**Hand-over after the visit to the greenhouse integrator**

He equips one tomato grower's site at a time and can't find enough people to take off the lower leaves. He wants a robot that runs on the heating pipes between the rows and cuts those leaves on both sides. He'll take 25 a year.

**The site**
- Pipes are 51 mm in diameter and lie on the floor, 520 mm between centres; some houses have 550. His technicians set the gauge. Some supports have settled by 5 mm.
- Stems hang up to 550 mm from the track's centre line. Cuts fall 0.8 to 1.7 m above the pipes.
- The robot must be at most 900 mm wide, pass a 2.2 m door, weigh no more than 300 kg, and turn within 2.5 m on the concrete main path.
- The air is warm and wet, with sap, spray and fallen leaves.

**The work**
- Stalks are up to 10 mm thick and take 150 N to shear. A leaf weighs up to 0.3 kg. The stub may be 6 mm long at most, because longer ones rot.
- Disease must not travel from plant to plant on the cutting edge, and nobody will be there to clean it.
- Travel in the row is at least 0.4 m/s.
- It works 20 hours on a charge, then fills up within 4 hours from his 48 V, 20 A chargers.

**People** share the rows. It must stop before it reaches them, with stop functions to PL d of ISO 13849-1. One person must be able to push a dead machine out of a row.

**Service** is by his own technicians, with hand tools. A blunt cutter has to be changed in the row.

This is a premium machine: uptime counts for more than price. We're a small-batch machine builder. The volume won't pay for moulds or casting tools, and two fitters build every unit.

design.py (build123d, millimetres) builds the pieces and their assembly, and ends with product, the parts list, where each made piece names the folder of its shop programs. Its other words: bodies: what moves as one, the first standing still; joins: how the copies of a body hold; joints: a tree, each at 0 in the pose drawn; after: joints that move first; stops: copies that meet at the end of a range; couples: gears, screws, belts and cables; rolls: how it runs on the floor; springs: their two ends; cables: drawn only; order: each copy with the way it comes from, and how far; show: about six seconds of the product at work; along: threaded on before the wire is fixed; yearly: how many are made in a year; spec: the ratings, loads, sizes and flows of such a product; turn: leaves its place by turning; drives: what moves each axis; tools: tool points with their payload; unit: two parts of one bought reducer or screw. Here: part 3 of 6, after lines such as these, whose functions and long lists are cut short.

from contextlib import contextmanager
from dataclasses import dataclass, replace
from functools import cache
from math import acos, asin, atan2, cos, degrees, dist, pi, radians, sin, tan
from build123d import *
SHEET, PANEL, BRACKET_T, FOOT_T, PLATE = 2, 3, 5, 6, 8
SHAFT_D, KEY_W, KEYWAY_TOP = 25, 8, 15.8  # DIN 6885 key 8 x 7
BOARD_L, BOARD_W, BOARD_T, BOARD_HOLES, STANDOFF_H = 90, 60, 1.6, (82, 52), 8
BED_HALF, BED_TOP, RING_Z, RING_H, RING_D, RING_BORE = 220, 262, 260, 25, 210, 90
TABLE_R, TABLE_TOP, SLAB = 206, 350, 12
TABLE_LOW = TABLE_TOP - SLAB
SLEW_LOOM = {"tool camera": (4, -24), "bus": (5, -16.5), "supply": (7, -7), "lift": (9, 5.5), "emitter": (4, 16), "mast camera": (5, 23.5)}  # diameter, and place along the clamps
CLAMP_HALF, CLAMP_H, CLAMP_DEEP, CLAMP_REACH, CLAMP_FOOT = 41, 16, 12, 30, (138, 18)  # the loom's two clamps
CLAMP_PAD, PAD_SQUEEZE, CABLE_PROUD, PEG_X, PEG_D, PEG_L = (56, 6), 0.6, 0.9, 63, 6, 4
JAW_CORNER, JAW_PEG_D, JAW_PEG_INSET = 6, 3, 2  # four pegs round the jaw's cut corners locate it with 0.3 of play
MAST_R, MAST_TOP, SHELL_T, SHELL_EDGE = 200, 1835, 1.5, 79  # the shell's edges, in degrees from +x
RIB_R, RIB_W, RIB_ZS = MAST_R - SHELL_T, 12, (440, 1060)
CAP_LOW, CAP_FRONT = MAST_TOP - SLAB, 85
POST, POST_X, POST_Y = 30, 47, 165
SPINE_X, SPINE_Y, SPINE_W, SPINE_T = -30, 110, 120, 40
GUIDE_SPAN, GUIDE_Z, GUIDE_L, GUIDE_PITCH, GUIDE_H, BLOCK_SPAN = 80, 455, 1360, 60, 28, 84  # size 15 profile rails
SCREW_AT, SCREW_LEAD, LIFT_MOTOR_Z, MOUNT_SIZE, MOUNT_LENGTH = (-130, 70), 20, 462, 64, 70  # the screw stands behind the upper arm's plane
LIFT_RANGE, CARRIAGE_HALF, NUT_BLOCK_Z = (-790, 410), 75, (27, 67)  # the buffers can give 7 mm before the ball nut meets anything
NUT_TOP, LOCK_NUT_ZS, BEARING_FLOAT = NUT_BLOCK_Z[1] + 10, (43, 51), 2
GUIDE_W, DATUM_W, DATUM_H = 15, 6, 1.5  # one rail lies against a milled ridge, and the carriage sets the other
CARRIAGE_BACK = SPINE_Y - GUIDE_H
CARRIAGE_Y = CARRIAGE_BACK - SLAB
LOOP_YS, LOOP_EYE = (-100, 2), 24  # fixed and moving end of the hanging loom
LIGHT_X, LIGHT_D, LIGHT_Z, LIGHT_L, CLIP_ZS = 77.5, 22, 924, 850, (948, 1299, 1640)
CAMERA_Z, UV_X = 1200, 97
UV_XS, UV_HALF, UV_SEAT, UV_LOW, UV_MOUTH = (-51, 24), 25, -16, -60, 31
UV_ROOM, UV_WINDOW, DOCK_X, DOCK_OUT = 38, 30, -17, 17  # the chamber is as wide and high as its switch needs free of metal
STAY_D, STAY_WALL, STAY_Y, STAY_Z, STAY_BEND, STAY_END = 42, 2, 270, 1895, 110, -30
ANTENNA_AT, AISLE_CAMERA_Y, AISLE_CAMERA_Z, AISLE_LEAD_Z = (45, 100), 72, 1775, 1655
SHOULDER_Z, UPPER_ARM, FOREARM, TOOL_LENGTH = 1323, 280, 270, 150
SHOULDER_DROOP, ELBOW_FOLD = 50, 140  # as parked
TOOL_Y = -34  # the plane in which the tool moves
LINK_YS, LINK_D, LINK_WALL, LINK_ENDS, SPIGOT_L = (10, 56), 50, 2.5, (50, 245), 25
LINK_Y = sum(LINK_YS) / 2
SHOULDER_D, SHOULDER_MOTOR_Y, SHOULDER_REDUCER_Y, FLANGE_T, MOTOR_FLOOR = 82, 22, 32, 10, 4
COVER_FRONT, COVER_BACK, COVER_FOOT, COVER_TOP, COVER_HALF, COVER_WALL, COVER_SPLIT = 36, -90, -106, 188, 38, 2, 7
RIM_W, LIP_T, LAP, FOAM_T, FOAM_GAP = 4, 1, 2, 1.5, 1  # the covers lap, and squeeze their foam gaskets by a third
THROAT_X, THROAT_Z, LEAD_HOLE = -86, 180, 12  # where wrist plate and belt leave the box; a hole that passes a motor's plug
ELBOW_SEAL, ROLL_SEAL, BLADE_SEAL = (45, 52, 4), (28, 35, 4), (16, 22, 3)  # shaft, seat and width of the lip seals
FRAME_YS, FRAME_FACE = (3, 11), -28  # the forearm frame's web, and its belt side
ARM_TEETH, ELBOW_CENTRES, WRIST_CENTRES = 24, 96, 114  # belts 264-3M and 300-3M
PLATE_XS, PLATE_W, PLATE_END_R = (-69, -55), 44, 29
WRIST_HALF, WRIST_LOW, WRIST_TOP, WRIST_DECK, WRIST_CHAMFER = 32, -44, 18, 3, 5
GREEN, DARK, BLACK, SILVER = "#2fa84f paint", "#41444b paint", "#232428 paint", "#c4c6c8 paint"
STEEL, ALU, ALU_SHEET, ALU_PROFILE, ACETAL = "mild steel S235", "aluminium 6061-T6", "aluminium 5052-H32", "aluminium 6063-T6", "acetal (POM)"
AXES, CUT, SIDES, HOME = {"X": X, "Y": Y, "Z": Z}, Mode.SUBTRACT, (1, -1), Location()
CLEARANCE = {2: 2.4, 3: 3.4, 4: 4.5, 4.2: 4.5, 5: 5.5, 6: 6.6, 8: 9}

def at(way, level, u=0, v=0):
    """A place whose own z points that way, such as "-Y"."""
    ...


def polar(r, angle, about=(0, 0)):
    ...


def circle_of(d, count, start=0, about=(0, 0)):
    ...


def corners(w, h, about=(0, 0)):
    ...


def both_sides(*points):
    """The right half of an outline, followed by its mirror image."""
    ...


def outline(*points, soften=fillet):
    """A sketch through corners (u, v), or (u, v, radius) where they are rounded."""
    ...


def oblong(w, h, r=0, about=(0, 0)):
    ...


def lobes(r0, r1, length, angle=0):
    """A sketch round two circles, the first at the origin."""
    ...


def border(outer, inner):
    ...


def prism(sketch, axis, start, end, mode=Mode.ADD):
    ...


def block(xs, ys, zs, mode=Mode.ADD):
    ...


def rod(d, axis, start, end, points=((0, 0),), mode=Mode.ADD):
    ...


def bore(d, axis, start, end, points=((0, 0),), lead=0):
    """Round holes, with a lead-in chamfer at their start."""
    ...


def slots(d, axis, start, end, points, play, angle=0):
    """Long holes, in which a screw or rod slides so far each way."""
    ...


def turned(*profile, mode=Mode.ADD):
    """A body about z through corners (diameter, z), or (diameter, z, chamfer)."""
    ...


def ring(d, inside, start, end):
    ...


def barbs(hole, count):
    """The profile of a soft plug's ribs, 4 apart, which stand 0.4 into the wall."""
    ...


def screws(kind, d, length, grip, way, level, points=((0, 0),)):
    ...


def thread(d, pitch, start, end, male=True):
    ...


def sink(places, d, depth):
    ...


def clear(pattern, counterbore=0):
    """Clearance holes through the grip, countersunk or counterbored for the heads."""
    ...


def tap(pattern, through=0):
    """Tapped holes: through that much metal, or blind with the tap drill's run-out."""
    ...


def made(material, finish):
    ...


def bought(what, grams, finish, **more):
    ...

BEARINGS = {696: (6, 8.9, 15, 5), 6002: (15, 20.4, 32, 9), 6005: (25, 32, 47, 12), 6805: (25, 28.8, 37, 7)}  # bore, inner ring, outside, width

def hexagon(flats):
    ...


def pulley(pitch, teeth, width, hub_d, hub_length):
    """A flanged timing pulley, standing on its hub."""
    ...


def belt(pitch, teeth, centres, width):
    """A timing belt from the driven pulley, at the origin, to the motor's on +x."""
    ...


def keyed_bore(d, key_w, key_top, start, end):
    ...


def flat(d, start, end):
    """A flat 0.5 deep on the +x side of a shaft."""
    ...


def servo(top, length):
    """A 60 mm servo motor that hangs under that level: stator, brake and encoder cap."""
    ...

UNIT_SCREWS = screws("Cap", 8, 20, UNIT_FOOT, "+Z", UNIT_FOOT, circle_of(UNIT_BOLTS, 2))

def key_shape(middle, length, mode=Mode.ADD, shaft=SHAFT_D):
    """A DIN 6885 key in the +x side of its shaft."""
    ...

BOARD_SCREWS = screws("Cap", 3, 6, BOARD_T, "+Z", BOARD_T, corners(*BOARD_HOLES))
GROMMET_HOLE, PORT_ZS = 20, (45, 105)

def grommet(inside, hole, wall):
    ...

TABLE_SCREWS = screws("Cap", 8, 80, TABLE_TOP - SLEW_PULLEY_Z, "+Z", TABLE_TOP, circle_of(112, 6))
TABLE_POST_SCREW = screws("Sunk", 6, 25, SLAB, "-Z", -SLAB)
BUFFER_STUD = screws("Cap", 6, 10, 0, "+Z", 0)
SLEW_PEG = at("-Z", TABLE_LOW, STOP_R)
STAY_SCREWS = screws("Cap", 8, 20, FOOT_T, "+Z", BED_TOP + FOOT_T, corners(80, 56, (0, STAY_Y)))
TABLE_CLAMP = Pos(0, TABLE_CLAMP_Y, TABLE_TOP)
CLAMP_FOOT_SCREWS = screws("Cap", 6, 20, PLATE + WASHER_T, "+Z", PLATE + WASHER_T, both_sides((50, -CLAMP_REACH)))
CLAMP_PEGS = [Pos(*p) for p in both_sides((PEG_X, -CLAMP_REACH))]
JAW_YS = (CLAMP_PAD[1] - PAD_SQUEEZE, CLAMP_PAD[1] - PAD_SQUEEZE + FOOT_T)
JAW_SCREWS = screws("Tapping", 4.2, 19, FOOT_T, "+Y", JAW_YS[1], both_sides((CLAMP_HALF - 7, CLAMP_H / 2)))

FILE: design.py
@made("PA12", "#2b2c30 plastic")
def make_loom_clamp():
    """One at each end of the slew loom's bight. Each cable stands proud of an open seat of its own, so it goes in with its plug on; two bosses set the pad's squeeze."""
    boss = CLAMP_PAD[0] / 2 + 1
    with BuildPart() as part:
        prism(outline(*both_sides((CLAMP_HALF, -CLAMP_DEEP, 2), (CLAMP_HALF, JAW_YS[0]), (boss, JAW_YS[0], 2), (boss, 0))), "Z", 0, CLAMP_H)
        prism(oblong(2 * CLAMP_HALF, CLAMP_REACH, 0, (0, -CLAMP_REACH / 2)), "Z", 0, PLATE)
        prism(oblong(*CLAMP_FOOT, 4, (0, -CLAMP_REACH)), "Z", 0, PLATE)
        for d, x in SLEW_LOOM.values():  # the seats flare at both mouths
            radii = ((0, d / 2 + 1), (3, d / 2 + 0.1), (CLAMP_H - 3, d / 2 + 0.1), (CLAMP_H, d / 2 + 1))
            loft([Pos(x, CABLE_PROUD + 0.1 - d / 2, z) * lobes(r, r, d, 90) for z, r in radii], ruled=True, mode=CUT)
        rod(PEG_D, "Z", -PEG_L, 0, [tuple(peg.position)[:2] for peg in CLAMP_PEGS])
        chamfer(part.edges().group_by(Axis.Z)[0], 1)
        rod(JAW_PEG_D, "Y", JAW_YS[0], JAW_YS[0] + PEG_L, corners(2 * (CLAMP_HALF - JAW_PEG_INSET), CLAMP_H - 2 * JAW_PEG_INSET, (0, CLAMP_H / 2)))
        chamfer(part.edges().group_by(Axis.Y)[-1], 0.6)
        clear(CLAMP_FOOT_SCREWS)
        sink(JAW_SCREWS.below(JAW_SCREWS.grip), 3.3, JAW_SCREWS.length - JAW_SCREWS.grip + 1)
    return part.part


@made(STEEL, "zinc steel")
def make_loom_clamp_jaw():
    with BuildPart() as part:
        prism(outline(*[(*p, JAW_CORNER) for p in corners(2 * CLAMP_HALF, CLAMP_H - 1, (0, CLAMP_H / 2))], soften=chamfer), "Y", *JAW_YS)
        clear(JAW_SCREWS)
    return part.part


@bought("self-adhesive solid EPDM strip 15 x 6, 70 Shore A, 56 long", 6, "black rubber", material="rubber EPDM")
def make_loom_clamp_pad():
    length, thickness = CLAMP_PAD
    with BuildPart() as part:
        prism(oblong(length, CLAMP_H - 1, 0, (0, CLAMP_H / 2)), "Y", JAW_YS[0] - thickness, JAW_YS[0])  # the jaw squeezes it by a tenth, and by a quarter over the cables
    return part.part


# ======================================================================== Mast
SPINE = Pos(SPINE_X, SPINE_Y, 0)
SPINE_CORES = both_sides((26, 22))
POSTS = [(POST_X, side * POST_Y) for side in SIDES]
COLUMN_PORTS = [(SPINE_X + x, SPINE_Y + y) for x, y in SPINE_CORES] + POSTS
COLUMN_FOOT_SCREWS = screws("Sunk", 8, 30, SLAB, "-Z", TABLE_LOW, COLUMN_PORTS)
COLUMN_HEAD_SCREWS = screws("Button", 8, 30, SLAB, "+Z", MAST_TOP, COLUMN_PORTS)  # tightened with the carriage at the top, which lines up the screw's bearing
GUSSET_X = SPINE_X - SPINE_W / 2
GUSSET_SCREWS = screws("Cap", 6, 16, PLATE, "-X", GUSSET_X - PLATE, [(SPINE_Y + 22, z) for z in (380, 470, 520)])
GUSSET_FOOT_SCREWS = screws("Sunk", 4, 20, SLAB, "-Z", TABLE_LOW, [(GUSSET_X - PLATE / 2, y) for y in (-20, 30, 85)])
MOUNT_SCREWS = screws("Sunk", 5, 20, PLATE, "+X", GUSSET_X, corners(20, 24, (SCREW_AT[1], LIFT_MOTOR_Z + 24)))
LIFT_MOTOR, COUPLING_ZS = Pos(*SCREW_AT, LIFT_MOTOR_Z), (13, 35)
LIFT_MOTOR_SCREWS = screws("Cap", 5, 50, 42, "+Z", 42, circle_of(70, 4, 45))  # 60 servo flange: 50 pilot, 70 bolt circle
SUPPORT_SCREWS = screws("Cap", 5, 20, 9, "+Z", MOUNT_LENGTH + 9, circle_of(50, 4, 45))
GUIDES = [Pos(SPINE_X + side * GUIDE_SPAN / 2, SPINE_Y, 0) for side in SIDES]
GUIDE_SCREWS = screws("Cap", 4, 16, 9, "-Y", -9, [(0, z) for z in range(GUIDE_Z + 20, GUIDE_Z + GUIDE_L, GUIDE_PITCH)])
LIFT_STOP = (SPINE_X, CARRIAGE_Y + SLAB / 2)
LIMIT_ZS = (SHOULDER_Z + LIFT_RANGE[0] - CARRIAGE_HALF + 12, SHOULDER_Z + LIFT_RANGE[1] + CARRIAGE_HALF - 25)
LIMIT_SWITCHES, SPINE_PORT = [SPINE * at("-Y", 3 - GUIDE_H, 0, z) for z in LIMIT_ZS], (10, TABLE_TOP + 13)
RIBS = [Pos(0, 0, z) for z in RIB_ZS]
SLOT_LIP = 2.2
RIB_SCREWS = screws("Cap", 5, 16, PLATE + SLOT_LIP, "-X", POST_X - POST / 2 - PLATE, both_sides((POST_Y, 0)))
SHELL_SCREWS = screws("Button", 4, 10, SHELL_T, "+X", MAST_R).on(*[Rot(0, 0, angle) for angle in (SHELL_EDGE + 5, 180, 355 - SHELL_EDGE)])
SHELL_ROWS = [*RIBS, Pos(0, 0, MAST_TOP - SLAB / 2)]
LIGHT_CLIPS = [Pos(LIGHT_X, y, z) for _, y in POSTS for z in CLIP_ZS]
CLIP_BACK = POST_X + POST / 2 - LIGHT_X
LIGHT_SCREW = screws("Sunk", 5, 12, 4 + SLOT_LIP, "+X", CLIP_BACK + 4)
CAMERA = Pos(POST_X, -POST_Y - POST / 2, CAMERA_Z)
CAMERA_SEAT = at("+X", 13, -17)
HOUSING_SCREWS = screws("Cap", 5, 16, PLATE + SLOT_LIP, "-Y", -PLATE, [(0, -25), (0, 25)])
CAMERA_SCREWS = screws("Cap", 4, 10, 6, "-Z", -6, [(0, -47.5), (0, 47.5)])
UV = Pos(UV_X, TOOL_Y, CAP_LOW)
SHIELD_SCREWS = screws("Cap", 4, 40, 32, "-Z", -32, [(-43, -16), (-43, 16)])
MOUTH_SCREWS = screws("Button", 3, 8, PANEL, "-Z", UV_LOW - PANEL, [(-43, 0), (18, -19), (18, 19)])
EMITTER_SCREWS = screws("Cap", 3, 16, 10, "+Z", UV_SEAT + 10, corners(34, 34)[::2])
DOCK_SWITCH = at("+X", DOCK_X, 0, UV_LOW + UV_ROOM / 2)
PIVOT, SCREW_TOP = Pos(0, 0, MAST_TOP), Pos(*SCREW_AT, MAST_TOP)
TOP_BEARING_Z, TOP_SEAT = MAST_TOP - BEARINGS[6002][3], BEARINGS[6002][2] + 0.02  # G7: the outer ring slides as the mast warms
BEARING_CAP_SCREWS = screws("Sunk", 4, 12, 4, "+Z", 4, circle_of(44, 3))
JUNCTION, JUNCTION_SIZE, GASKET_T, PORT_H = Pos(-36, -105, TABLE_TOP), (152, 78, 50), 2, 32
JUNCTION_SCREWS = screws("Cap", 4, 16, GASKET_T + 4, "+Z", GASKET_T + 4, corners(JUNCTION_SIZE[0] + 18, 70))
SIGNAL_PORTS = {**{name: at("+Y", JUNCTION_SIZE[1] / 2, x, PORT_H) for name, x in (("bus", -16), ("limits", 49))}, "lamps": at("+X", JUNCTION_SIZE[0] / 2, -19, PORT_H)}  # 24 V on M12
POWER_PORTS = {"supply": at("+Y", JUNCTION_SIZE[1] / 2, 26, PORT_H), **{name: at("-X", -JUNCTION_SIZE[0] / 2, y, PORT_H) for name, y in (("shoulder", 19), ("forearm", -9))}}  # 48 V on M17
PORTS = {**SIGNAL_PORTS, **POWER_PORTS}
PLUG_NECK, PLUG_END, ELBOW_END = 10, (0, 0, 22), (0, -18, 18)
PLUG_ENDS = {**dict.fromkeys(SIGNAL_PORTS, PLUG_END), "supply": (0, 0, 44), "shoulder": ELBOW_END, "forearm": ELBOW_END}
MAST_BOARD, SHOULDER_DRIVE = JUNCTION * Pos(15, -5, STANDOFF_H), JUNCTION * Pos(-50, 0, 0)
MODULE_SCREWS = screws("Cap", 3, 10, 4, "+Z", 4, [(0, -18), (0, 18)])


@made(ALU, GREEN)
def make_turntable():
    with BuildPart() as part:
        rod(2 * TABLE_R, "Z", TABLE_LOW, TABLE_TOP)
        bore(RING_BORE, "Z", TABLE_LOW, TABLE_TOP, lead=1)
        bore(60, "Z", TABLE_LOW, TABLE_TOP, [SCREW_AT])  # room for the lift motor's encoder
        for pattern in (TABLE_SCREWS, COLUMN_FOOT_SCREWS, GUSSET_FOOT_SCREWS, TABLE_POST_SCREW.on(Pos(*LIFT_STOP, TABLE_TOP), SLEW_PEG)):
            clear(pattern)
        sink([TABLE_CLAMP * peg for peg in CLAMP_PEGS], CLEARANCE[PEG_D], SLAB)
        for pattern in (JUNCTION_SCREWS.on(JUNCTION), MODULE_SCREWS.on(SHOULDER_DRIVE), BOARD_SCREWS.on(MAST_BOARD * Pos(0, 0, -STANDOFF_H)), CLAMP_FOOT_SCREWS.on(TABLE_CLAMP)):
            tap(pattern, SLAB)
    return part.part


def column_ends(place):
    """M8 threads in both ends of a profile's screw ports."""
    for pattern in (COLUMN_FOOT_SCREWS, COLUMN_HEAD_SCREWS):
        tap(pattern.within(place), pattern.thread_depth)


@made(ALU_PROFILE, "aluminium")
def make_spine():
    with BuildPart() as part:
        prism(oblong(SPINE_W, SPINE_T, 2, (0, SPINE_T / 2)), "Z", TABLE_TOP, CAP_LOW)
        edge = (GUIDE_SPAN - GUIDE_W) / 2
        block((-edge, DATUM_W - edge), (-DATUM_H, 0), (TABLE_TOP, CAP_LOW))
        for x, width in ((-43, 20), (0, 38), (43, 20)):
            prism(oblong(width, 28, 3, (x, 22)), "Z", TABLE_TOP, CAP_LOW, CUT)
        bore(6.8, "Z", TABLE_TOP, CAP_LOW, SPINE_CORES)
        column_ends(SPINE)
        tap(GUIDE_SCREWS.on(*GUIDES).within(SPINE), 9)
        tap(GUSSET_SCREWS.within(SPINE), 9)
        bore(12, "Y", 0, 9, [(0, z) for z in LIMIT_ZS])  # M12 x 1 for the limit switches
        bore(11, "Y", 0, 9, [SPINE_PORT])  # their leads come down inside
    return part.part


@made(ALU_PROFILE, "aluminium")
def make_post():
    """Stock 30 x 30 profile with four 8 mm slots."""
    face = POST / 2
    slot = outline(*both_sides((4.1, face), (4.1, face - SLOT_LIP), (8.25, face - SLOT_LIP), (8.25, 10.4), (3.85, 6)))
    with BuildPart() as part:
        prism(oblong(POST, POST, 2), "Z", TABLE_TOP, CAP_LOW)
        for angle in range(0, 360, 90):
            prism(Rot(0, 0, angle) * slot, "Z", TABLE_TOP, CAP_LOW, CUT)
        bore(6.8, "Z", TABLE_TOP, CAP_LOW)
        column_ends(Pos(*POSTS[0]))
    return part.part


@bought("slot nut M5 for an 8 mm slot", 5, "zinc steel", threads=thread(5, 0.8, 0, 5, False))
def make_slot_nut():
    with BuildPart() as part:
        prism(outline(*both_sides((7.5, 0), (7.5, 2.2), (4.7, 5))), "Y", -8, 8)
        bore(5, "Z", 0, 5)
    return part.part


@made(ALU, "aluminium")
def make_spine_gusset():
    top, rear = LIFT_MOTOR_Z + MOUNT_LENGTH, SPINE_Y + SPINE_T - 2
    with BuildPart() as part:
        prism(outline((-40, TABLE_TOP), (rear, TABLE_TOP), (rear, top, 5), (SCREW_AT[1] - MOUNT_SIZE / 2, top, 5), (-40, TABLE_TOP + 30, 5)), "X", GUSSET_X - PLATE, GUSSET_X)
        clear(GUSSET_SCREWS)
        clear(MOUNT_SCREWS)
        tap(GUSSET_FOOT_SCREWS)
    return part.part


@made(ALU, "aluminium")
def make_mast_cap():
    with BuildPart() as part:
        rod(2 * RIB_R, "Z", CAP_LOW, MAST_TOP)
        block((CAP_FRONT, MAST_R), (-MAST_R, MAST_R), (CAP_LOW, MAST_TOP), CUT)
        bore(TOP_SEAT, "Z", CAP_LOW, MAST_TOP, [SCREW_AT], lead=1)  # the cap is lowered over the ball screw's top bearing
        clear(COLUMN_HEAD_SCREWS)
        for pattern in (UNIT_SCREWS.on(PIVOT), SHIELD_SCREWS.on(UV), BEARING_CAP_SCREWS.on(SCREW_TOP), BUFFER_STUD.on(at("-Z", CAP_LOW, *LIFT_STOP))):
            tap(pattern, SLAB)
        tap(SHELL_SCREWS.on(SHELL_ROWS[-1]))
    return part.part


@made(ALU, "aluminium")
def make_bearing_cap():
    """Keeps drips off the ball screw's floating top bearing, and doesn't touch it."""
    top = BEARING_CAP_SCREWS.grip
    with BuildPart() as part:
        turned((0, BEARING_FLOAT), (33, BEARING_FLOAT), (33, 0), (58, 0, 0.3), (58, top, 0.5), (0, top))
        clear(BEARING_CAP_SCREWS)
    return part.part


@made(ALU, "aluminium")
def make_mast_rib():
    face, zs = POST_X - POST / 2, (-SLAB / 2, SLAB / 2)
    with BuildPart() as part:
        with BuildSketch(Plane.XY.offset(zs[0])):
            Circle(RIB_R)
            Circle(RIB_R - RIB_W, mode=CUT)
            with Locations(*[(face - PLATE / 2, side * (POST_Y + 8)) for side in SIDES]):
                Rectangle(PLATE, 36)  # lugs for the posts
            with Locations((SCREW_AT[0], LOOP_YS[0])):
                Circle(26)  # eye for the hanging loom
                Circle(LOOP_EYE / 2, mode=CUT)
            with Locations((face, 0)):
                Rectangle(MAST_R, 2 * MAST_R, align=(Align.MIN, Align.CENTER), mode=CUT)
        extrude(amount=SLAB)
        clear(RIB_SCREWS)
        tap(SHELL_SCREWS, RIB_W + 1)
    return part.part


@made(ALU_SHEET, BLACK)
def make_mast_shell():
    with BuildPart() as part:
        wall = outline((RIB_R, TABLE_TOP + 2), (MAST_R, TABLE_TOP + 2), (MAST_R, MAST_TOP + 2), (RIB_R, MAST_TOP + 2))
        revolve(Rot(0, 0, SHELL_EDGE) * (Plane.XZ * wall), Axis.Z, 360 - 2 * SHELL_EDGE)
        clear(SHELL_SCREWS.on(*SHELL_ROWS))
    return part.part


# ---- Lift
LINEAR_GUIDE = "linear guide size 15, stainless: rail 1360 with two sealed blocks"
BLOCK_SCREWS = screws("Cap", 4, 12, 7.5, "-Y", -GUIDE_H - 7.5, corners(26, 26))


def rail_section(play=0):
    half = GUIDE_W / 2 + play
    return outline(*both_sides((half, 0), (half, -7), (half - 2, -9), (half, -11), (half, -15 - play)))


@bought(LINEAR_GUIDE, 1950, "steel")
def make_guide_rail():
    with BuildPart() as part:
        prism(rail_section(), "Z", GUIDE_Z, GUIDE_Z + GUIDE_L)
        clear(GUIDE_SCREWS, 7)
    return part.part


@bought(LINEAR_GUIDE, 180, "steel", threads=BLOCK_SCREWS.threads())
def make_guide_block():
    with BuildPart() as part:
        block((-17, 17), (-GUIDE_H, -4.3), (-20, 20))
        block((-16.5, 16.5), (1 - GUIDE_H, -4.3), (-30.5, 30.5))
        prism(rail_section(0.05), "Z", -31, 31, CUT)
        tap(BLOCK_SCREWS)
    return part.part


LIFT_SERVO = "servo motor 48 V 400 W 1.27 N m with brake and multi-turn encoder, 60 flange, keyed shaft"
LIFT_SOCKET = (0, -44, -77)


@bought(LIFT_SERVO, 1500, BLACK, threads=LIFT_MOTOR_SCREWS.threads())
def make_lift_motor():
    with BuildPart() as part:
        servo(0, 124)
        rod(14, "Y", LIFT_SOCKET[1], -20, [LIFT_SOCKET[::2]])  # keyed socket
        rod(50, "Z", 0, 3)
        bore(14.2, "Z", -100, 3)
        bore(32.6, "Z", -66, -16)
        tap(LIFT_MOTOR_SCREWS)
    return part.part


@bought(LIFT_SERVO, 350, "steel")
def make_lift_rotor():
    with BuildPart() as part:
        turned((0, -100), (14, -100), (14, -65), (32, -65), (32, -17), (14, -17), (14, 27, 0.5), (0, 27))
        block((0, 9), (-2.5, 2.5), (7, 25))  # DIN 6885 key 5 x 5
    return part.part


@made(ALU, "#2b2c30 anodised")
def make_lift_motor_mount():
    with BuildPart() as part:
        prism(oblong(MOUNT_SIZE, MOUNT_SIZE, 3), "Z", 0, MOUNT_LENGTH)
        bore(40.05, "Z", MOUNT_LENGTH, 0, lead=0.5)
        bore(50.05, "Z", 0, 4, lead=0.5)
        bore(9, "Y", -MOUNT_SIZE / 2, 0, [(0, z) for z in COUPLING_ZS])  # the key's way to the coupling
        clear(LIFT_MOTOR_SCREWS, MOUNT_LENGTH)
        tap(SUPPORT_SCREWS)
        tap(MOUNT_SCREWS.within(LIFT_MOTOR), 18)
    return part.part


COUPLING_SCREWS = [screws("Set", 5, 10, 0, "-Y", -10 - d / 2, [(0, z)]) for d, z in zip((14, 12), COUPLING_ZS)]


@bought("backlash-free jaw coupling 34 x 36, bores 14 and 12 with keyways", 80, "aluminium", threads=[t for pattern in COUPLING_SCREWS for t in pattern.threads(10)])
def make_lift_coupling():
    with BuildPart() as part:
        turned((14, 5), (34, 5), (34, 19), (30, 19), (30, 27), (34, 27), (34, 41), (12, 41), (12, 28), (14, 28))
        keyed_bore(14, 5, 9.3, 5, 28)
        keyed_bore(12, 4, 7.8, 28, 41)
        for pattern in COUPLING_SCREWS:
            sink(pattern.below(-2), pattern.d, 14)
    return part.part


SCREW_SUPPORT = "fixed bearing unit FK15 with paired angular-contact bearings and collar"


@bought(SCREW_SUPPORT, 300, "blackened steel")
def make_screw_support():
    with BuildPart() as part:
        prism(oblong(52, 52, 6), "Z", MOUNT_LENGTH, MOUNT_LENGTH + 15)
        rod(40, "Z", MOUNT_LENGTH - 17, MOUNT_LENGTH)
        bore(24.2, "Z", 0, MOUNT_LENGTH + 15)
        bore(30.2, "Z", MOUNT_LENGTH - 5, MOUNT_LENGTH + 10)
        clear(SUPPORT_SCREWS, 7)
    return part.part


@bought(SCREW_SUPPORT, 70, "steel")
def make_screw_support_ring():
    with BuildPart() as part:
        ring(24, 15, LOCK_NUT_ZS[1], MOUNT_LENGTH + 15)
        ring(30, 15, MOUNT_LENGTH - 5, MOUNT_LENGTH + 10)
    return part.part


@bought("self-locking bearing nut M15 x 1", 18, "blackened steel", threads=thread(15, 1, *LOCK_NUT_ZS, False))
def make_screw_lock_nut():
    with BuildPart() as part:
        prism(oblong(22, 22, 4), "Z", *LOCK_NUT_ZS)
        bore(15, "Z", *LOCK_NUT_ZS)
    return part.part


@bought("parallel key DIN 6885 A 4 x 4 x 10", 1, "steel")
def make_screw_key():
    with BuildPart() as part:
        key_shape(COUPLING_ZS[1], 10, shaft=12)
    return part.part


BALL_SCREW = "ball screw 20 x 20, rolled, with machined ends and flanged nut"
NUT_SCREWS = screws("Cap", 6, 20, 10, "+Z", NUT_TOP, circle_of(47, 4, 45))  # tightened with the carriage at the bottom, where the nut finds its own place


@bought(BALL_SCREW, 3000, "chrome", threads=thread(15, 1, LIFT_MOTOR_Z + LOCK_NUT_ZS[0] - 1, LIFT_MOTOR_Z + LOCK_NUT_ZS[1] + 3))
def make_ball_screw():
    low, shoulder, top = LIFT_MOTOR_Z + 29, LIFT_MOTOR_Z + MOUNT_LENGTH + 15, TOP_BEARING_Z + BEARINGS[6002][3]
    with BuildPart() as part:
        turned((0, low), (12, low, 0.5), (12, low + 13), (15, low + 13, 0.5), (15, shoulder), (20, shoulder), (20, TOP_BEARING_Z), (15.008, TOP_BEARING_Z), (15.008, top, 0.5), (0, top))
        key_shape(LIFT_MOTOR_Z + COUPLING_ZS[1], 10, CUT, 12)
    return part.part


@bought(BALL_SCREW, 350, "steel")
def make_ball_nut():
    with BuildPart() as part:
        rod(58, "Z", NUT_BLOCK_Z[1], NUT_TOP)
        block((-30, 30), (-22, 22), (0, NUT_TOP), Mode.INTERSECT)
        rod(36, "Z", NUT_TOP - 55, NUT_TOP)
        bore(20.1, "Z", 0, NUT_TOP)
        clear(NUT_SCREWS)
    return part.part


CARRIAGE, NUT = Pos(SPINE_X, 0, SHOULDER_Z), Pos(*SCREW_AT, SHOULDER_Z)
BLOCKS = [guide * Pos(0, 0, SHOULDER_Z + side * BLOCK_SPAN / 2) for side in (-1, 1) for guide in GUIDES]
NUT_HALF, NUT_TAB_T, NUT_TAB_END = 24, 10, 45
NUT_BLOCK_SCREWS = screws("Button", 5, 20, NUT_TAB_T, "-Y", -NUT_TAB_T, [(37, sum(NUT_BLOCK_Z) / 2 + 12.5 * k) for k in (-1, 0, 1)])
FLANGE_SCREWS = screws("Cap", 5, 16, 4.5, "-Y", CARRIAGE_Y - 4.5, circle_of(100, 4, 45 - SHOULDER_DROOP))
FLANGE_PILOT = 50


@made(ALU, "aluminium")
def make_carriage():
    half, ear = 59, -70
    with BuildPart() as part:
        prism(outline((half, -CARRIAGE_HALF, 5), (half, CARRIAGE_HALF, 5), (ear, CARRIAGE_HALF, 5), (ear, NUT_BLOCK_Z[0], 3), (-half, NUT_BLOCK_Z[0], 5), (-half, -CARRIAGE_HALF, 5)),
              "Y", CARRIAGE_Y, CARRIAGE_BACK)
        bore(FLANGE_PILOT, "Y", CARRIAGE_Y, CARRIAGE_BACK, lead=0.5)
        clear(BLOCK_SCREWS.on(*BLOCKS).within(CARRIAGE), 5)
        tap(FLANGE_SCREWS, SLAB)
        tap(NUT_BLOCK_SCREWS.on(NUT).within(CARRIAGE), SLAB)
    return part.part


@made(ALU, "aluminium")
def make_nut_block():
    low, top = NUT_BLOCK_Z
    eye = LOOP_YS[1] - SCREW_AT[1]
    with BuildPart() as part:
        tab = ((NUT_HALF, -NUT_TAB_T, 5.5), (NUT_TAB_END, -NUT_TAB_T), (NUT_TAB_END, 0), (NUT_HALF, 0, 5.5))
        prism(outline((-NUT_HALF, -NUT_HALF), (NUT_HALF, -NUT_HALF), *tab, (NUT_HALF, NUT_HALF, 5), (-NUT_HALF, NUT_HALF, 5)), "Z", low, top)
        prism(outline(*both_sides((NUT_HALF, -NUT_HALF), (17, eye - 18, 10))), "Z", low, low + SLAB)  # eye for the hanging loom
        bore(LOOP_EYE, "Z", low, top, [(0, eye)])
        bore(37, "Z", top, low, lead=0.5)
        tap(NUT_SCREWS)
        clear(NUT_BLOCK_SCREWS)
    return part.part


@bought("rubber sleeve grommet 19 in a 24 hole, for 12 mm plate", 6, "black rubber", material="rubber EPDM")
def make_loom_grommet():
    with BuildPart() as part:
        add(grommet(19, LOOP_EYE, SLAB))
        ring(22, 19, SLAB + 3, SLAB + 10)
    return part.part


@bought("cable tie 4.8 wide", 1, "black plastic", material="PA6")
def make_loom_tie():
    """Draws a grommet's sleeve onto the looms, so that they don't hang on their plugs."""
    with BuildPart() as part:
        ring(24.4, 21.4, 0, 4.8)
        block((11.5, 17), (-3, 3), (0, 4.8))
    return part.part


# ---- What the mast carries
@bought("LED light bar 24 V 15 W, 22 x 850, sealed", 330, "#f4f6f8 plastic")
def make_light_bar():
    with BuildPart() as part:
        turned((0, 0), (LIGHT_D, 0, 2), (LIGHT_D, LIGHT_L, 2), (0, LIGHT_L))
    return part.part


@bought("polyurethane clip for a 22 mm light bar", 10, "#d5d9de rubber", material="TPU")
def make_light_clip():
    with BuildPart() as part:
        prism(outline((CLIP_BACK, -14), (6, -14, 4), (6, 14, 4), (CLIP_BACK, 14)), "Z", -16, 16)
        bore(LIGHT_D - 0.5, "Z", -16, 16)
        block((CLIP_BACK + 4, 0), (-6, 6), (-16, 16), CUT)
        clear(LIGHT_SCREW)
    return part.part


@made("PA12", SILVER)
def make_camera_housing():
    with BuildPart() as part:
        prism(outline((-8, 0), (-8, -35, 8), (42, -35, 2), (42, 0)), "Z", -75, 75)
        prism(oblong(30, 126, 3, (-17, 0)), "X", 13, 42, CUT)
        rod(34, "Y", -37, -35, [(19, 0)])  # pivot boss
        bore(6, "Y", -37, -35.5, [(19, 0)])
        bore(10, "Z", -75, -60, [(24, -17)])
        clear(HOUSING_SCREWS, 30)
        clear(CAMERA_SCREWS.on(CAMERA_SEAT), 20)
    return part.part


@bought("sealed stereo depth camera 124 x 29 x 26, 12 V 4 W", 145, "#2b2c30 anodised", threads=CAMERA_SCREWS.threads())
def make_mast_camera():
    with BuildPart() as part:
        prism(oblong(29, 124, 12), "Z", 0, 26)
        bore(11, "Z", 26, 24, [(0, y) for y in (-47.5, -15, 12, 47.5)], lead=1)
        tap(CAMERA_SCREWS)
    return part.part


@made(ALU, "#232428 anodised")
def make_ultraviolet_shield():
    """A chamber that the emitter closes above and the nose below. Its switch's head stands free, 4 from the docked nose and 36 from the far wall."""
    wall, half = DOCK_X - DOCK_OUT, UV_ROOM / 2
    with BuildPart() as part:
        prism(oblong(UV_XS[1] - UV_XS[0], 2 * UV_HALF, 4, (sum(UV_XS) / 2, 0)), "Z", UV_LOW, 0)
        block((-26, UV_XS[1]), (-UV_HALF, UV_HALF), (UV_SEAT, 0), CUT)
        prism(outline((wall, -half, 5.5), (half, -half, 18), (half, half, 18), (wall, half, 5.5)), "Z", UV_LOW, UV_LOW + UV_ROOM, CUT)
        bore(UV_WINDOW, "Z", UV_SEAT, UV_LOW)
        sink([DOCK_SWITCH], 12, 40)  # M12 x 1
        clear(SHIELD_SCREWS, 30)
        tap(EMITTER_SCREWS)
        tap(MOUTH_SCREWS)
    return part.part


@made(ALU_SHEET, "#232428 anodised")
def make_ultraviolet_mouth():
    with BuildPart() as part:
        prism(oblong(UV_XS[1] - UV_XS[0], 2 * UV_HALF, 4, (sum(UV_XS) / 2, 0)), "Z", UV_LOW - PANEL, UV_LOW)
        bore(UV_MOUTH, "Z", UV_LOW - PANEL, UV_LOW)
        clear(MOUTH_SCREWS)
    return part.part


@bought("sealed UV-C LED module 275 nm, 24 V 6 W, with interlock input", 45, "#232428 anodised")
def make_ultraviolet_emitter():
    with BuildPart() as part:
        prism(oblong(44, 44, 4), "Z", UV_SEAT, UV_SEAT + 14)
        bore(20, "Z", UV_SEAT, UV_SEAT + 3, lead=2)
        clear(EMITTER_SCREWS, 5)
    return part.part

@made("PA12", BLACK)
def make_junction_cover():
    """Closed all round and sealed by its paint; four feet set the gasket's squeeze."""
    length, width, height = JUNCTION_SIZE
    with BuildPart() as part:
        prism(oblong(length, width, 5), "Z", GASKET_T, height)
        fillet(part.edges().group_by(Axis.Z)[-1], 3)
        prism(oblong(length + 32, width + 6, 6), "Z", GASKET_T, JUNCTION_SCREWS.grip)
        rod(10, "Z", 0, GASKET_T, [tuple(seat.position)[:2] for seat in JUNCTION_SCREWS.seats])
        prism(oblong(length - 2 * PANEL, width - 2 * PANEL, 2), "Z", 0, height - PANEL, CUT)
        sink(SIGNAL_PORTS.values(), 12.4, PANEL)
        sink(POWER_PORTS.values(), 17.4, PANEL)
        clear(JUNCTION_SCREWS)
    return part.part


@bought("self-adhesive closed-cell EPDM foam gasket strip 5 x 3, 450 long", 2, "black rubber", material="foam")
def make_junction_gasket():
    length, width, _ = JUNCTION_SIZE
    with BuildPart() as part:
        prism(oblong(length + 4, width + 4, 7), "Z", GASKET_T - 3, GASKET_T)  # the cover squeezes it by a third
        prism(oblong(length - 2 * PANEL, width - 2 * PANEL, 2), "Z", GASKET_T - 3, GASKET_T, CUT)
    return part.part


def sealed_socket(d, end):
    """A panel socket with a neck of that size, and the plug in it, whose cable leaves at end."""
    _, aside, out = end
    with BuildPart() as part:
        top = out + 10 * bool(aside)
        turned((0, -PLUG_NECK), (d, -PLUG_NECK, 0.5), (d, 0), (d + 6, 0), (d + 6, 3), (1.25 * d, 3), (1.25 * d, top, 1.5), (0, top))
        if aside:
            rod(d - 1, "Y", aside, 0, [(0, out)])
    return part.part


POWER_NECK = thread(17, 1, 0, -PLUG_NECK)


@bought("M12 panel socket with leads and its straight plug, 24 V 4 A, IP67; codings A, B and T, one a port", 30, "black plastic", threads=thread(12, 1, 0, -PLUG_NECK))
def make_straight_plug():
    return sealed_socket(12, PLUG_END)


@bought("M17 power panel socket with leads and its straight plug, 60 V, 2 contacts of 26 A, key 1, IP67", 70, "nickel", threads=POWER_NECK)
def make_supply_plug():
    return sealed_socket(17, PLUG_ENDS["supply"])


@bought("M17 hybrid panel socket with leads and its angled plug, 60 V, 3 contacts of 14 A and 12 of 3.6 A, key 2, IP67", 75, "nickel", threads=POWER_NECK)
def make_angled_plug():
    """The shoulder motor's: three phases, brake and encoder."""
    return sealed_socket(17, ELBOW_END)


@bought("M17 hybrid panel socket with leads and its angled plug, 60 V, 2 contacts of 20 A and 4 of 3.6 A, key 3, IP67", 75, "nickel", threads=POWER_NECK)
def make_forearm_plug():
    return sealed_socket(17, ELBOW_END)


@bought("thin lock nut M17 x 1", 5, "nickel", threads=thread(17, 1, 0, 4, False))
def make_socket_nut():
    with BuildPart() as part:
        prism(hexagon(20), "Z", 0, 4)
        bore(17, "Z", 0, 4)
    return part.part


@bought("hexagon spacer M3 x 8, stud and socket", 2, "nickel", threads=thread(3, 0.5, 0, -6) + thread(3, 0.5, STANDOFF_H, 2, False))
def make_board_spacer():
    with BuildPart() as part:
        prism(hexagon(5.5), "Z", 0, STANDOFF_H)
        rod(3, "Z", -6, 0)
        bore(3, "Z", 2, STANDOFF_H)
    return part.part


@bought("miniature servo drive 48 V 5 A (10 A peak), CANopen, brake output", 30, "#30343a paint")
def make_arm_drive():
    with BuildPart() as part:
        prism(oblong(26, 44, 2), "Z", 0, 4)
        block((-13, 13), (-14, 14), (4, 13))
        block((-9, 9), (-5, 5), (13, 17))  # keyed socket
        clear(MODULE_SCREWS)
    return part.part


# ---- Stay: it stands still and holds the mast's top pivot
AISLE_MOUNT = Pos(0, STAY_Y, AISLE_CAMERA_Z)
ANTENNA_LEAD = (STAY_D / 2 + 1.6, 35)  # radius and angle at which it lies on the stay's bend
STAY_TIES = [Pos(0, STAY_Y, STAY_Z - STAY_BEND - 4.8), Pos(0, STAY_Y - STAY_BEND, STAY_Z) * Rot(90, 0, 0)]
AISLE_BRACKET_SCREWS = screws("Cap", 4, 10, 6, "+Y", STAY_D / 2 + 6, [(0, -82), (0, -30)])
AISLE_CAMERA_SCREWS = screws("Cap", 4, 12, 6, "-Z", -6, both_sides((9, AISLE_CAMERA_Y + 8)))


@made(STEEL, GREEN)
def make_stay():
    foot = (0, STAY_Y, BED_TOP + FOOT_T)
    with BuildPart() as part:
        with BuildLine():
            FilletPolyline(foot, (0, STAY_Y, STAY_Z), (0, STAY_END, STAY_Z), radius=STAY_BEND)
        with BuildSketch(Plane(foot)):
            Circle(STAY_D / 2)
            Circle(STAY_D / 2 - STAY_WALL, mode=CUT)
        sweep()
        bore(16.2, "Z", STAY_Z - STAY_D, STAY_Z + STAY_D)
        bore(12, "Y", STAY_Y, STAY_Y + STAY_D, [(0, AISLE_LEAD_Z)])  # the antenna's and the aisle camera's leads run down inside
        tap(AISLE_BRACKET_SCREWS.on(AISLE_MOUNT), 2 * STAY_WALL)
    return part.part


@made(STEEL, GREEN)
def make_stay_foot():
    with BuildPart() as part:
        prism(oblong(108, 84, 10, (0, STAY_Y)), "Z", BED_TOP, BED_TOP + FOOT_T)
        bore(GROMMET_HOLE, "Z", BED_TOP, BED_TOP + FOOT_T, [(0, STAY_Y)])
        clear(STAY_SCREWS)
    return part.part


@bought("rubber grommet 8 in a 20 hole, for 6 mm plate", 4, "black rubber", material="rubber EPDM")
def make_stay_grommet():
    return grommet(8, GROMMET_HOLE, FOOT_T)


@made(STEEL, "steel")
def make_stay_pin():
    low, shoulder, top = MAST_TOP + 3, STAY_Z - STAY_D / 2, STAY_Z + STAY_D / 2 + 3
    with BuildPart() as part:
        turned((0, low), (SHAFT_D - 0.03, low, 1), (SHAFT_D - 0.03, shoulder), (16, shoulder), (16, top, 1), (0, top))
    return part.part


@made(STEEL, GREEN)
def make_antenna_tab():
    x, y = ANTENNA_AT
    with BuildPart() as part:
        prism(outline((STAY_D / 2, y - 17), (x + 17, y - 17, 12), (x + 17, y + 17, 12), (STAY_D / 2, y + 17)), "Z", -PANEL / 2, PANEL / 2)
        bore(12.5, "Z", -PANEL, PANEL, [ANTENNA_AT])
    return part.part


@bought("4G stub antenna, M12 x 1 stud", 45, "black plastic", threads=thread(12, 1, 0, -12))
def make_antenna():
    with BuildPart() as part:
        turned((0, -12), (12, -12), (12, 0), (22, 0), (27, 26), (23, 44), (9, 68), (0, 70))
    return part.part


@bought("rubber grommet 8 for a 12 hole, 3.5 groove", 1, "black rubber", material="rubber EPDM")
def make_lead_grommet():
    return grommet(8, 12, 3.5)  # its groove takes the tube's curved wall


@bought("cable tie 4.8 x 200", 1, "black plastic", material="PA6")
def make_stay_tie():
    with BuildPart() as part:
        prism(border(lobes(STAY_D / 2 + 1.3, 2.9, *ANTENNA_LEAD), lobes(STAY_D / 2, 1.6, *ANTENNA_LEAD)), "Z", 0, 4.8)
        block((-3, 3), (-STAY_D / 2 - 6, -STAY_D / 2 - 0.5), (0, 4.8))
    return part.part


@made("PA12", "#2b2c30 plastic")
def make_aisle_camera_bracket():
    end = AISLE_CAMERA_Y + 20
    with BuildPart() as part:
        prism(outline((15, 0), (15, -95), (29, -95, 3), (62, -6), (end, -6), (end, 0)), "X", -16, 16)
        bore(STAY_D, "Z", -95, 0)
        clear(AISLE_BRACKET_SCREWS, 40)
        clear(AISLE_CAMERA_SCREWS)
    return part.part


@bought("sealed wide-angle navigation camera 90 x 80 x 32, 12 V 3 W", 220, "#2b2c30 plastic", threads=AISLE_CAMERA_SCREWS.threads())
def make_aisle_camera():
    """Looks back over the console."""
    with BuildPart() as part:
        prism(oblong(90, 80, 28, (0, AISLE_CAMERA_Y)), "Z", 0, 32)
        fillet(part.edges().group_by(Axis.Z)[0] + part.edges().group_by(Axis.Z)[-1], 5)
        bore(14, "Y", AISLE_CAMERA_Y + 40, AISLE_CAMERA_Y + 38, [(0, 16)], lead=1)
        tap(AISLE_CAMERA_SCREWS)
    return part.part


@bought("ribbed end plug for tube 42 x 2", 8, "#2fa84f rubber", material="TPE")
def make_stay_plug():
    inside = STAY_D - 2 * STAY_WALL
    with BuildPart() as part:
        turned((0, 5), (STAY_D, 5, 3), (STAY_D, 0), *barbs(inside, 3), (inside - 5, -12), (inside - 5, 1), (0, 1))
    return part.part


# ======================================================================== Arm drives
# Flat strain-wave units with a crossed-roller output bearing: outside, length, case bolt circle, spigot, output flange, its bolt circle, wave generator
REDUCERS = {14: (55, 25, 49, 40, 31, 24, 33), 17: (62, 26.5, 56, 48, 38, 27, 41), 20: (70, 29.5, 64, 56, 45, 34, 49)}
UPPER = CARRIAGE * Rot(0, SHOULDER_DROOP, 0)  # its x runs to the elbow
FORE = UPPER * Pos(UPPER_ARM, TOOL_Y, 0) * Rot(0, 90 - ELBOW_FOLD, 0)  # its z runs to the wrist
WRIST = FORE * Pos(0, 0, FOREARM)
SHOULDER_REDUCER, ELBOW_REDUCER, WRIST_REDUCER = at("+Y", SHOULDER_REDUCER_Y), at("+Y", FRAME_YS[1]), at("+X", PLATE_XS[1], 0, FOREARM)
SHOULDER_MOTOR = at("+Y", SHOULDER_MOTOR_Y)
ELBOW_MOTOR, WRIST_MOTOR = at("-Y", FRAME_FACE + MOTOR_FLOOR, 0, ELBOW_CENTRES), at("-X", PLATE_XS[0] + MOTOR_FLOOR, 0, FOREARM - WRIST_CENTRES)
ELBOW_INPUT, WRIST_INPUT = at("-Y", FRAME_FACE), at("-X", PLATE_XS[0], 0, FOREARM)
CASE_BOLTS = {size: screws("Cap", 3, length, grip, "-Z", -grip, circle_of(REDUCERS[size][2], count, 180 / count))
              for size, length, grip, count in ((14, 16, 10, 6), (17, 12, 8, 10), (20, 30, 22, 12))}
OUTPUT_BOLTS = {size: screws("Cap", d, length, grip, "+Z", REDUCERS[size][1] + grip, circle_of(REDUCERS[size][5], 8, start))
                for size, d, length, grip, start in ((14, 3, 12, 6, 22.5), (17, 5, 16, 10, 45), (20, 6, 12, 5, 45))}
MOTOR_BOLTS, MOTOR_SLIDE = 32, 1
ARM_MOTOR_SCREWS = screws("Cap", 3, 8, MOTOR_FLOOR, "+Z", MOTOR_FLOOR, circle_of(MOTOR_BOLTS, 4))  # beside and between the belt's spans, so they are tightened with it taut
WAVE_HUB, WAVE_WASHER_T, WAVE_DRAW = 10, 0.8, 0.3  # a shaft ends short of the hub, so that its end screw draws the wave generator against the shoulder
WAVE_SCREW = screws("Button", 3, 6, WAVE_WASHER_T + WAVE_DRAW, "+Z", WAVE_HUB + WAVE_WASHER_T)
ROTOR_SEAT = SHOULDER_REDUCER_Y - SHOULDER_MOTOR_Y
ROTOR_SCREW = WAVE_SCREW.on(Pos(0, 0, ROTOR_SEAT))
INPUT_SEAT = BEARINGS[696][2] + 0.02  # the outer rings are set in retaining compound
ARM_PULLEY_SCREW = screws("Set", 3, 5, 0, "+X", 7.5, [(0, 3.3)])
GEARMOTOR_SCREWS = screws("Cap", 2, 6, WRIST_DECK, "+Z", WRIST_DECK, circle_of(15, 3, 45))


def reducer_case(size):
    outside, length, _, spigot, flange, _, wave = REDUCERS[size]
    with BuildPart() as part:
        turned((wave + 3, -2), (spigot, -2, 0.3), (spigot, 0), (outside, 0), (outside, length - 2.5, 0.5), (flange + 0.2, length - 2.5), (flange + 0.2, length - 7), (wave + 3, length - 7))
        tap(CASE_BOLTS[size])
    return part.part


def reducer_output(size):
    """The flexspline cup with its output flange."""
    _, length, _, _, flange, _, wave = REDUCERS[size]
    with BuildPart() as part:
        turned((0, 14), (12, 14), (12, 12), (wave + 0.2, 12), (wave + 0.2, 1), (wave + 2.8, 1), (wave + 2.8, length - 7), (flange, length - 7), (flange, length, 0.3), (0, length))
        tap(OUTPUT_BOLTS[size])
    return part.part


def wave_generator(size):
    wave = REDUCERS[size][6]
    with BuildPart() as part:
        turned((6, 0), (14, 0), (14, 2), (wave, 2), (wave, 8), (14, 8), (14, WAVE_HUB), (6, WAVE_HUB))
        block((2.5, 4), (-3, 3), (0, WAVE_HUB))  # the flat of its D bore
    return part.part


@bought("wide washer DIN 9021 3.2 x 9 x 0.8", 0.3, "stainless steel")
def make_generator_washer():
    with BuildPart() as part:
        ring(9, 3.2, WAVE_HUB, WAVE_HUB + WAVE_WASHER_T)
    return part.part


@bought("spacer sleeve 6.1 x 10 x 6, stainless", 2, "stainless steel")
def make_generator_spacer():
    with BuildPart() as part:
        ring(10, 6.1, MOTOR_FLOOR, ROTOR_SEAT)
    return part.part


SHOULDER_UNIT, ELBOW_UNIT, WRIST_UNIT = [f"strain wave reducer with sealed crossed-roller bearing, {kind}" for kind in ("size 20, 100:1, 28 N m", "size 17, 100:1, 16 N m", "size 14, 50:1, 3.7 N m")]


@bought(SHOULDER_UNIT, 380, "steel", threads=CASE_BOLTS[20].threads())
def make_shoulder_reducer():
    return reducer_case(20)


@bought(SHOULDER_UNIT, 200, "steel", threads=OUTPUT_BOLTS[20].threads())
def make_shoulder_flexspline():
    return reducer_output(20)


@bought(SHOULDER_UNIT, 70, "steel")
def make_shoulder_wave_generator():
    return wave_generator(20)


@bought(ELBOW_UNIT, 270, "steel", threads=CASE_BOLTS[17].threads())
def make_elbow_reducer():
    return reducer_case(17)


@bought(ELBOW_UNIT, 140, "steel", threads=OUTPUT_BOLTS[17].threads())
def make_elbow_flexspline():
    return reducer_output(17)


@bought(ELBOW_UNIT, 50, "steel")
def make_elbow_wave_generator():
    return wave_generator(17)


@bought(WRIST_UNIT, 220, "steel", threads=CASE_BOLTS[14].threads())
def make_wrist_reducer():
    return reducer_case(14)


@bought(WRIST_UNIT, 95, "steel", threads=OUTPUT_BOLTS[14].threads())
def make_wrist_flexspline():
    return reducer_output(14)


@bought(WRIST_UNIT, 35, "steel")
def make_wrist_wave_generator():
    return wave_generator(14)


def stator(d, length):
    with BuildPart() as part:
        turned((8.1, 1.5), (20, 1.5, 0.3), (20, 0), (d, 0, 0.5), (d, -length, 0.5), (6.1, -length), (6.1, 4 - length), (24.6, 4 - length), (24.6, -6), (8.1, -6))
        tap(ARM_MOTOR_SCREWS)
    return part.part


def rotor(length, tail):
    """Its shaft has a shoulder, a flat and a tapped end."""
    tip = ROTOR_SEAT + WAVE_HUB - WAVE_DRAW
    with BuildPart() as part:
        turned((0, tip), (6, tip, 0.3), (6, MOTOR_FLOOR), (8, MOTOR_FLOOR), (8, -6.1), (24, -6.1), (24, 4.1 - length), (6, 4.1 - length), (6, -tail), (0, -tail))
        flat(6, MOTOR_FLOOR, tip)
        tap(ROTOR_SCREW)
    return part.part


def encoder(top):
    with BuildPart() as part:
        turned((0, top - 10), (36, top - 10, 1), (36, top), (8, top), (8, top - 6), (0, top - 6))
        block((-21, -16), (-6, 6), (top - 8, top - 2))  # keyed socket
    return part.part


ARM_SERVO = "brushless servo motor 48 V 100 W 0.32 N m with power-off brake and multi-turn absolute encoder, 50 mm"
WRIST_SERVO = "brushless servo motor 48 V 50 W 0.12 N m with multi-turn absolute encoder, 42 mm"


@bought(ARM_SERVO, 230, BLACK, threads=ARM_MOTOR_SCREWS.threads())
def make_arm_stator():
    return stator(50, 32)


@bought(ARM_SERVO, 85, "steel", threads=ROTOR_SCREW.threads())
def make_arm_rotor():
    return rotor(32, 53)


@bought(ARM_SERVO, 100, "zinc steel")
def make_arm_brake():
    with BuildPart() as part:
        turned((6.4, -32), (44, -32), (44, -36), (38, -36), (38, -38), (44, -38), (44, -48), (6.4, -48))
    return part.part


@bought(ARM_SERVO, 20, "black plastic")
def make_arm_encoder():
    return encoder(-48)


@bought(WRIST_SERVO, 110, BLACK, threads=ARM_MOTOR_SCREWS.threads())
def make_wrist_stator():
    return stator(42, 26)


@bought(WRIST_SERVO, 55, "steel", threads=ROTOR_SCREW.threads())
def make_wrist_rotor():
    return rotor(26, 31)


@bought(WRIST_SERVO, 20, "black plastic")
def make_wrist_encoder():
    return encoder(-26)


@bought("timing pulley HTD 3M, 24 teeth, 6 bore", 13, "aluminium", threads=ARM_PULLEY_SCREW.threads(4.5))
def make_arm_pulley():
    with BuildPart() as part:
        pulley(3, ARM_TEETH, 8, 15, 6)
        turned((8.5, 0), (16, 0), (16, 0.5), (8.5, 0.5), mode=CUT)  # it bears on a bearing's inner ring only
        bore(6, "Z", 0, 16)
        tap(ARM_PULLEY_SCREW, 6)
    return part.part


@bought("timing belt HTD 264-3M-6", 4, "black rubber", material="rubber")
def make_elbow_belt():
    with BuildPart() as part:
        belt(3, (ARM_TEETH, ARM_TEETH), ELBOW_CENTRES, 6)
    return part.part


@bought("timing belt HTD 300-3M-6", 5, "black rubber", material="rubber")
def make_wrist_belt():
    with BuildPart() as part:
        belt(3, (ARM_TEETH, ARM_TEETH), WRIST_CENTRES, 6)
    return part.part


def input_shaft(reach):
    """From the pulley, through two 696 bearings, to the wave generator that lies so far behind the pulley."""
    seat, end = 2 * BEARINGS[696][3], WAVE_DRAW - WAVE_HUB - reach
    with BuildPart() as part:
        turned((0, 16), (5.98, 16, 0.4), (5.98, 0.5), (6.008, 0), (6.008, -seat), (8, -seat), (8, -reach), (5.98, -reach), (5.98, end, 0.4), (0, end))
        flat(6, 1, 16)
        flat(6, end, -reach)
        tap(WAVE_SCREW.on(at("-Z", -reach)))
    return part.part


@made("stainless steel 303", "stainless steel")
def make_elbow_input_shaft():
    return input_shaft(FRAME_YS[1] - FRAME_FACE)


@made("stainless steel 303", "stainless steel")
def make_wrist_input_shaft():
    return input_shaft(PLATE_XS[1] - PLATE_XS[0])


# ======================================================================== Upper arm
LINK_SCREWS = [screws("Button", 4, 8, LINK_WALL, way, side * LINK_D / 2, [(LINK_ENDS[0] + 14, LINK_Y), (LINK_ENDS[1] - 14, LINK_Y)]) for way, side in zip(("+Z", "-Z"), SIDES)]
SHOULDER_COVER_SCREWS = screws("Cap", 3, 10, 4, "-Y", LINK_YS[0] - 4, circle_of(70, 3))
SPIGOT_D, SPIGOT_BORE = LINK_D - 2 * LINK_WALL - 0.25, 32  # a glue gap that outlasts the raw tube's bore
SHOULDER_PORT, SHOULDER_EYE = (-4, 0), (-50, 0)
KNUCKLE_OUTPUT = Pos(0, TOOL_Y, 0) * ELBOW_REDUCER


@made(ALU, "aluminium")
def make_shoulder_flange():
    """Between the shoulder reducer's output and the carriage; drawn on the reducer's axis."""
    _, output, _, _, flange, _, _ = REDUCERS[20]
    back = CARRIAGE_Y - SHOULDER_REDUCER_Y
    with BuildPart() as part:
        turned((16, output), (flange + 0.04, output), (flange + 0.04, back - FLANGE_T, 0.4), (114, back - FLANGE_T, 0.5), (114, back, 0.5),
               (FLANGE_PILOT - 0.04, back), (FLANGE_PILOT - 0.04, back + 3, 0.5), (16, back + 3))
        clear(OUTPUT_BOLTS[20], 8)
        clear(FLANGE_SCREWS.within(SHOULDER_REDUCER), 6)
    return part.part


@made(ALU, "aluminium")
def make_shoulder_housing():
    outside, _, _, spigot, *_ = REDUCERS[20]
    (front, back), end = LINK_YS, LINK_ENDS[0]
    with BuildPart() as part:
        rod(SHOULDER_D, "Y", front, back)
        prism(outline(polar(SHOULDER_D / 2, 69), polar(SHOULDER_D / 2, -69), (end, -LINK_D / 2), (end, LINK_D / 2)), "Y", front, back)
        rod(SPIGOT_D, "X", end, end + SPIGOT_L, [(LINK_Y, 0)])
        chamfer(part.edges().group_by(Axis.X)[-1], 1)
        bore(SPIGOT_BORE, "X", end + SPIGOT_L, end, [(LINK_Y, 0)])
        bore(outside + 1, "Y", back, SHOULDER_REDUCER_Y, lead=0.5)
        bore(spigot + 0.04, "Y", SHOULDER_REDUCER_Y, SHOULDER_MOTOR_Y + MOTOR_FLOOR, lead=0.4)
        bore(52, "Y", front, SHOULDER_MOTOR_Y, lead=0.5)
        bore(20.04, "Y", SHOULDER_MOTOR_Y, back, lead=0.3)
        clear(CASE_BOLTS[20].on(SHOULDER_REDUCER))
        clear(ARM_MOTOR_SCREWS.on(SHOULDER_MOTOR))
        tap(SHOULDER_COVER_SCREWS)
        for pattern in LINK_SCREWS:
            tap(pattern, 8)
    return part.part


@made(ALU_PROFILE, "aluminium")
def make_upper_arm_tube():
    with BuildPart() as part:
        rod(LINK_D, "X", *LINK_ENDS, [(LINK_Y, 0)])
        bore(LINK_D - 2 * LINK_WALL, "X", *LINK_ENDS, [(LINK_Y, 0)])
        for pattern in LINK_SCREWS:
            clear(pattern)
    return part.part


@made(ALU, "aluminium")
def make_elbow_knuckle():
    _, length, _, _, flange, _, _ = REDUCERS[17]
    (front, back), end, face = LINK_YS, LINK_ENDS[1] - UPPER_ARM, TOOL_Y + FRAME_YS[1] + length
    with BuildPart() as part:
        rod(LINK_D, "Y", front, back)
        block((end, 0), LINK_YS, (-LINK_D / 2, LINK_D / 2))
        rod(SPIGOT_D, "X", end - SPIGOT_L, end, [(LINK_Y, 0)])
        chamfer(part.edges().group_by(Axis.X)[0], 1)
        rod(ELBOW_SEAL[0], "Y", face - 1.5, front)
        chamfer(part.edges().group_by(Axis.Y)[0], 1)
        bore(SPIGOT_BORE, "X", end - SPIGOT_L, end, [(LINK_Y, 0)])
        bore(flange + 0.04, "Y", face - 1.5, face, lead=0.4)
        bore(40, "Y", back, face + OUTPUT_BOLTS[17].grip, lead=0.5)
        clear(OUTPUT_BOLTS[17].on(KNUCKLE_OUTPUT))
        for pattern in LINK_SCREWS:
            tap(pattern.within(Pos(UPPER_ARM, 0, 0)), 8)
    return part.part


@bought("ribbed cap for a 40 bore", 4, "#9a9da2 rubber", material="TPE")
def make_knuckle_cap():
    with BuildPart() as part:
        turned((0, 1.5), (44, 1.5, 1), (44, 0), *barbs(40, 2), (36, -8), (36, 0), (0, 0))
    return part.part


def shoulder_dome(wall):
    """The shoulder cover's body, or the room in it: a drum over the motor with a tail along the arm."""
    rows = ((LINK_YS[0], 41, 25, 32), (-12, 40, 23, 30), (-32 + wall / 2, 36, 17, 26), (-41 + wall, 28, 12, 22))  # y, drum, tail, their distance
    return [Plane.XZ.offset(-y) * lobes(drum - wall, tail - wall, length) for y, drum, tail, length in rows]


@made("PA12", GREEN)
def make_shoulder_cover():
    """It slides back along its lead to come off, and drains at its tail."""
    seat = -SHOULDER_D / 2
    with BuildPart() as room:
        loft(shoulder_dome(COVER_WALL + 0.4), ruled=True)
        rod(11, "Y", -45, LINK_YS[0], circle_of(70, 3), CUT)
        block((35, 60), (-45, LINK_YS[0]), (-1, 1), CUT)
    with BuildPart() as part:
        loft(shoulder_dome(0), ruled=True)
        add(room.part, mode=CUT)
        clear(SHOULDER_COVER_SCREWS, 50)
        bore(LINK_D + 1, "X", LINK_ENDS[0] - 0.5, 70, [(LINK_Y, 0)])
        rod(20, "X", seat, seat + 5, [SHOULDER_PORT])  # a flat seat for the lead's grommet
        bore(15, "X", seat + COVER_WALL, seat + 5, [SHOULDER_PORT])
        bore(LEAD_HOLE, "X", seat, seat + COVER_WALL, [SHOULDER_PORT])
        rod(22, "X", -4, 4, [SHOULDER_EYE])  # holds the looms to the forearm
        bore(14, "X", -4, 4, [SHOULDER_EYE])
        block((-4, 4), (SHOULDER_EYE[0] - 12, SHOULDER_EYE[0]), (-1.8, 1.8), CUT)  # they are pressed in sideways, with their plugs on
    return part.part


@bought("IP67 sealing grommet with strain relief for a 6 mm lead in a 12 hole, for 2 mm walls", 1, "black rubber", material="rubber EPDM")
def make_shoulder_grommet():
    return grommet(5.8, LEAD_HOLE, COVER_WALL)


# ======================================================================== Forearm
PLATE_SCREWS = screws("Cap", 4, 16, 8, "-X", PLATE_XS[1] - 8, [(y, z) for y in (-16, -3) for z in (-8, 45, 115)])
FRONT_BOSSES, BACK_BOSSES = [(-37, -22), (26, 48), (-37, 121)], [(-38, 20), (22, 58), (-38, 102)]
FRONT_COVER_SCREWS = screws("Cap", 3, 10, 4, "-Y", FRAME_YS[0] - 4, FRONT_BOSSES)
BACK_COVER_SCREWS = screws("Cap", 3, 10, 4, "+Y", FRAME_YS[1] + 4, BACK_BOSSES)
BELT_BOSSES, GASKET_SEAT = [(0, 203), (0, 229)], COVER_SPLIT + LAP + FOAM_GAP
BELT_COVER_SCREWS = screws("Cap", 3, 12, 4, "-X", PLATE_XS[0] - 4, BELT_BOSSES)
FOREARM_DRIVES = [at("-X", PLATE_XS[0], y, z) for y, z in corners(28, 50, (0, 20))]
LOOM_PORT, WRIST_PORTS, CAMERA_RUN = (-90, 62), [(20, -20), (2, -20)], (COVER_FRONT + 5, -8)
CABLE_CLIPS = [Pos(-62, -COVER_HALF - 5, 1) * Rot(0, 140, 0), *[Pos(*CAMERA_RUN, z) * Rot(0, 0, 90) for z in (18, 95)]]  # z along the camera's lead, open to -y


def motor_seat(pocket, axis, mouth, floor, face, middle):
    """A pocket in which a motor slides along the forearm to tension its belt."""
    slots(pocket, axis, floor, mouth, [middle], MOTOR_SLIDE, 90)
    slots(20.1, axis, face, floor, [middle], MOTOR_SLIDE, 90)
    slots(CLEARANCE[3], axis, face, floor, circle_of(MOTOR_BOLTS, 4, 0, middle), MOTOR_SLIDE, 90)
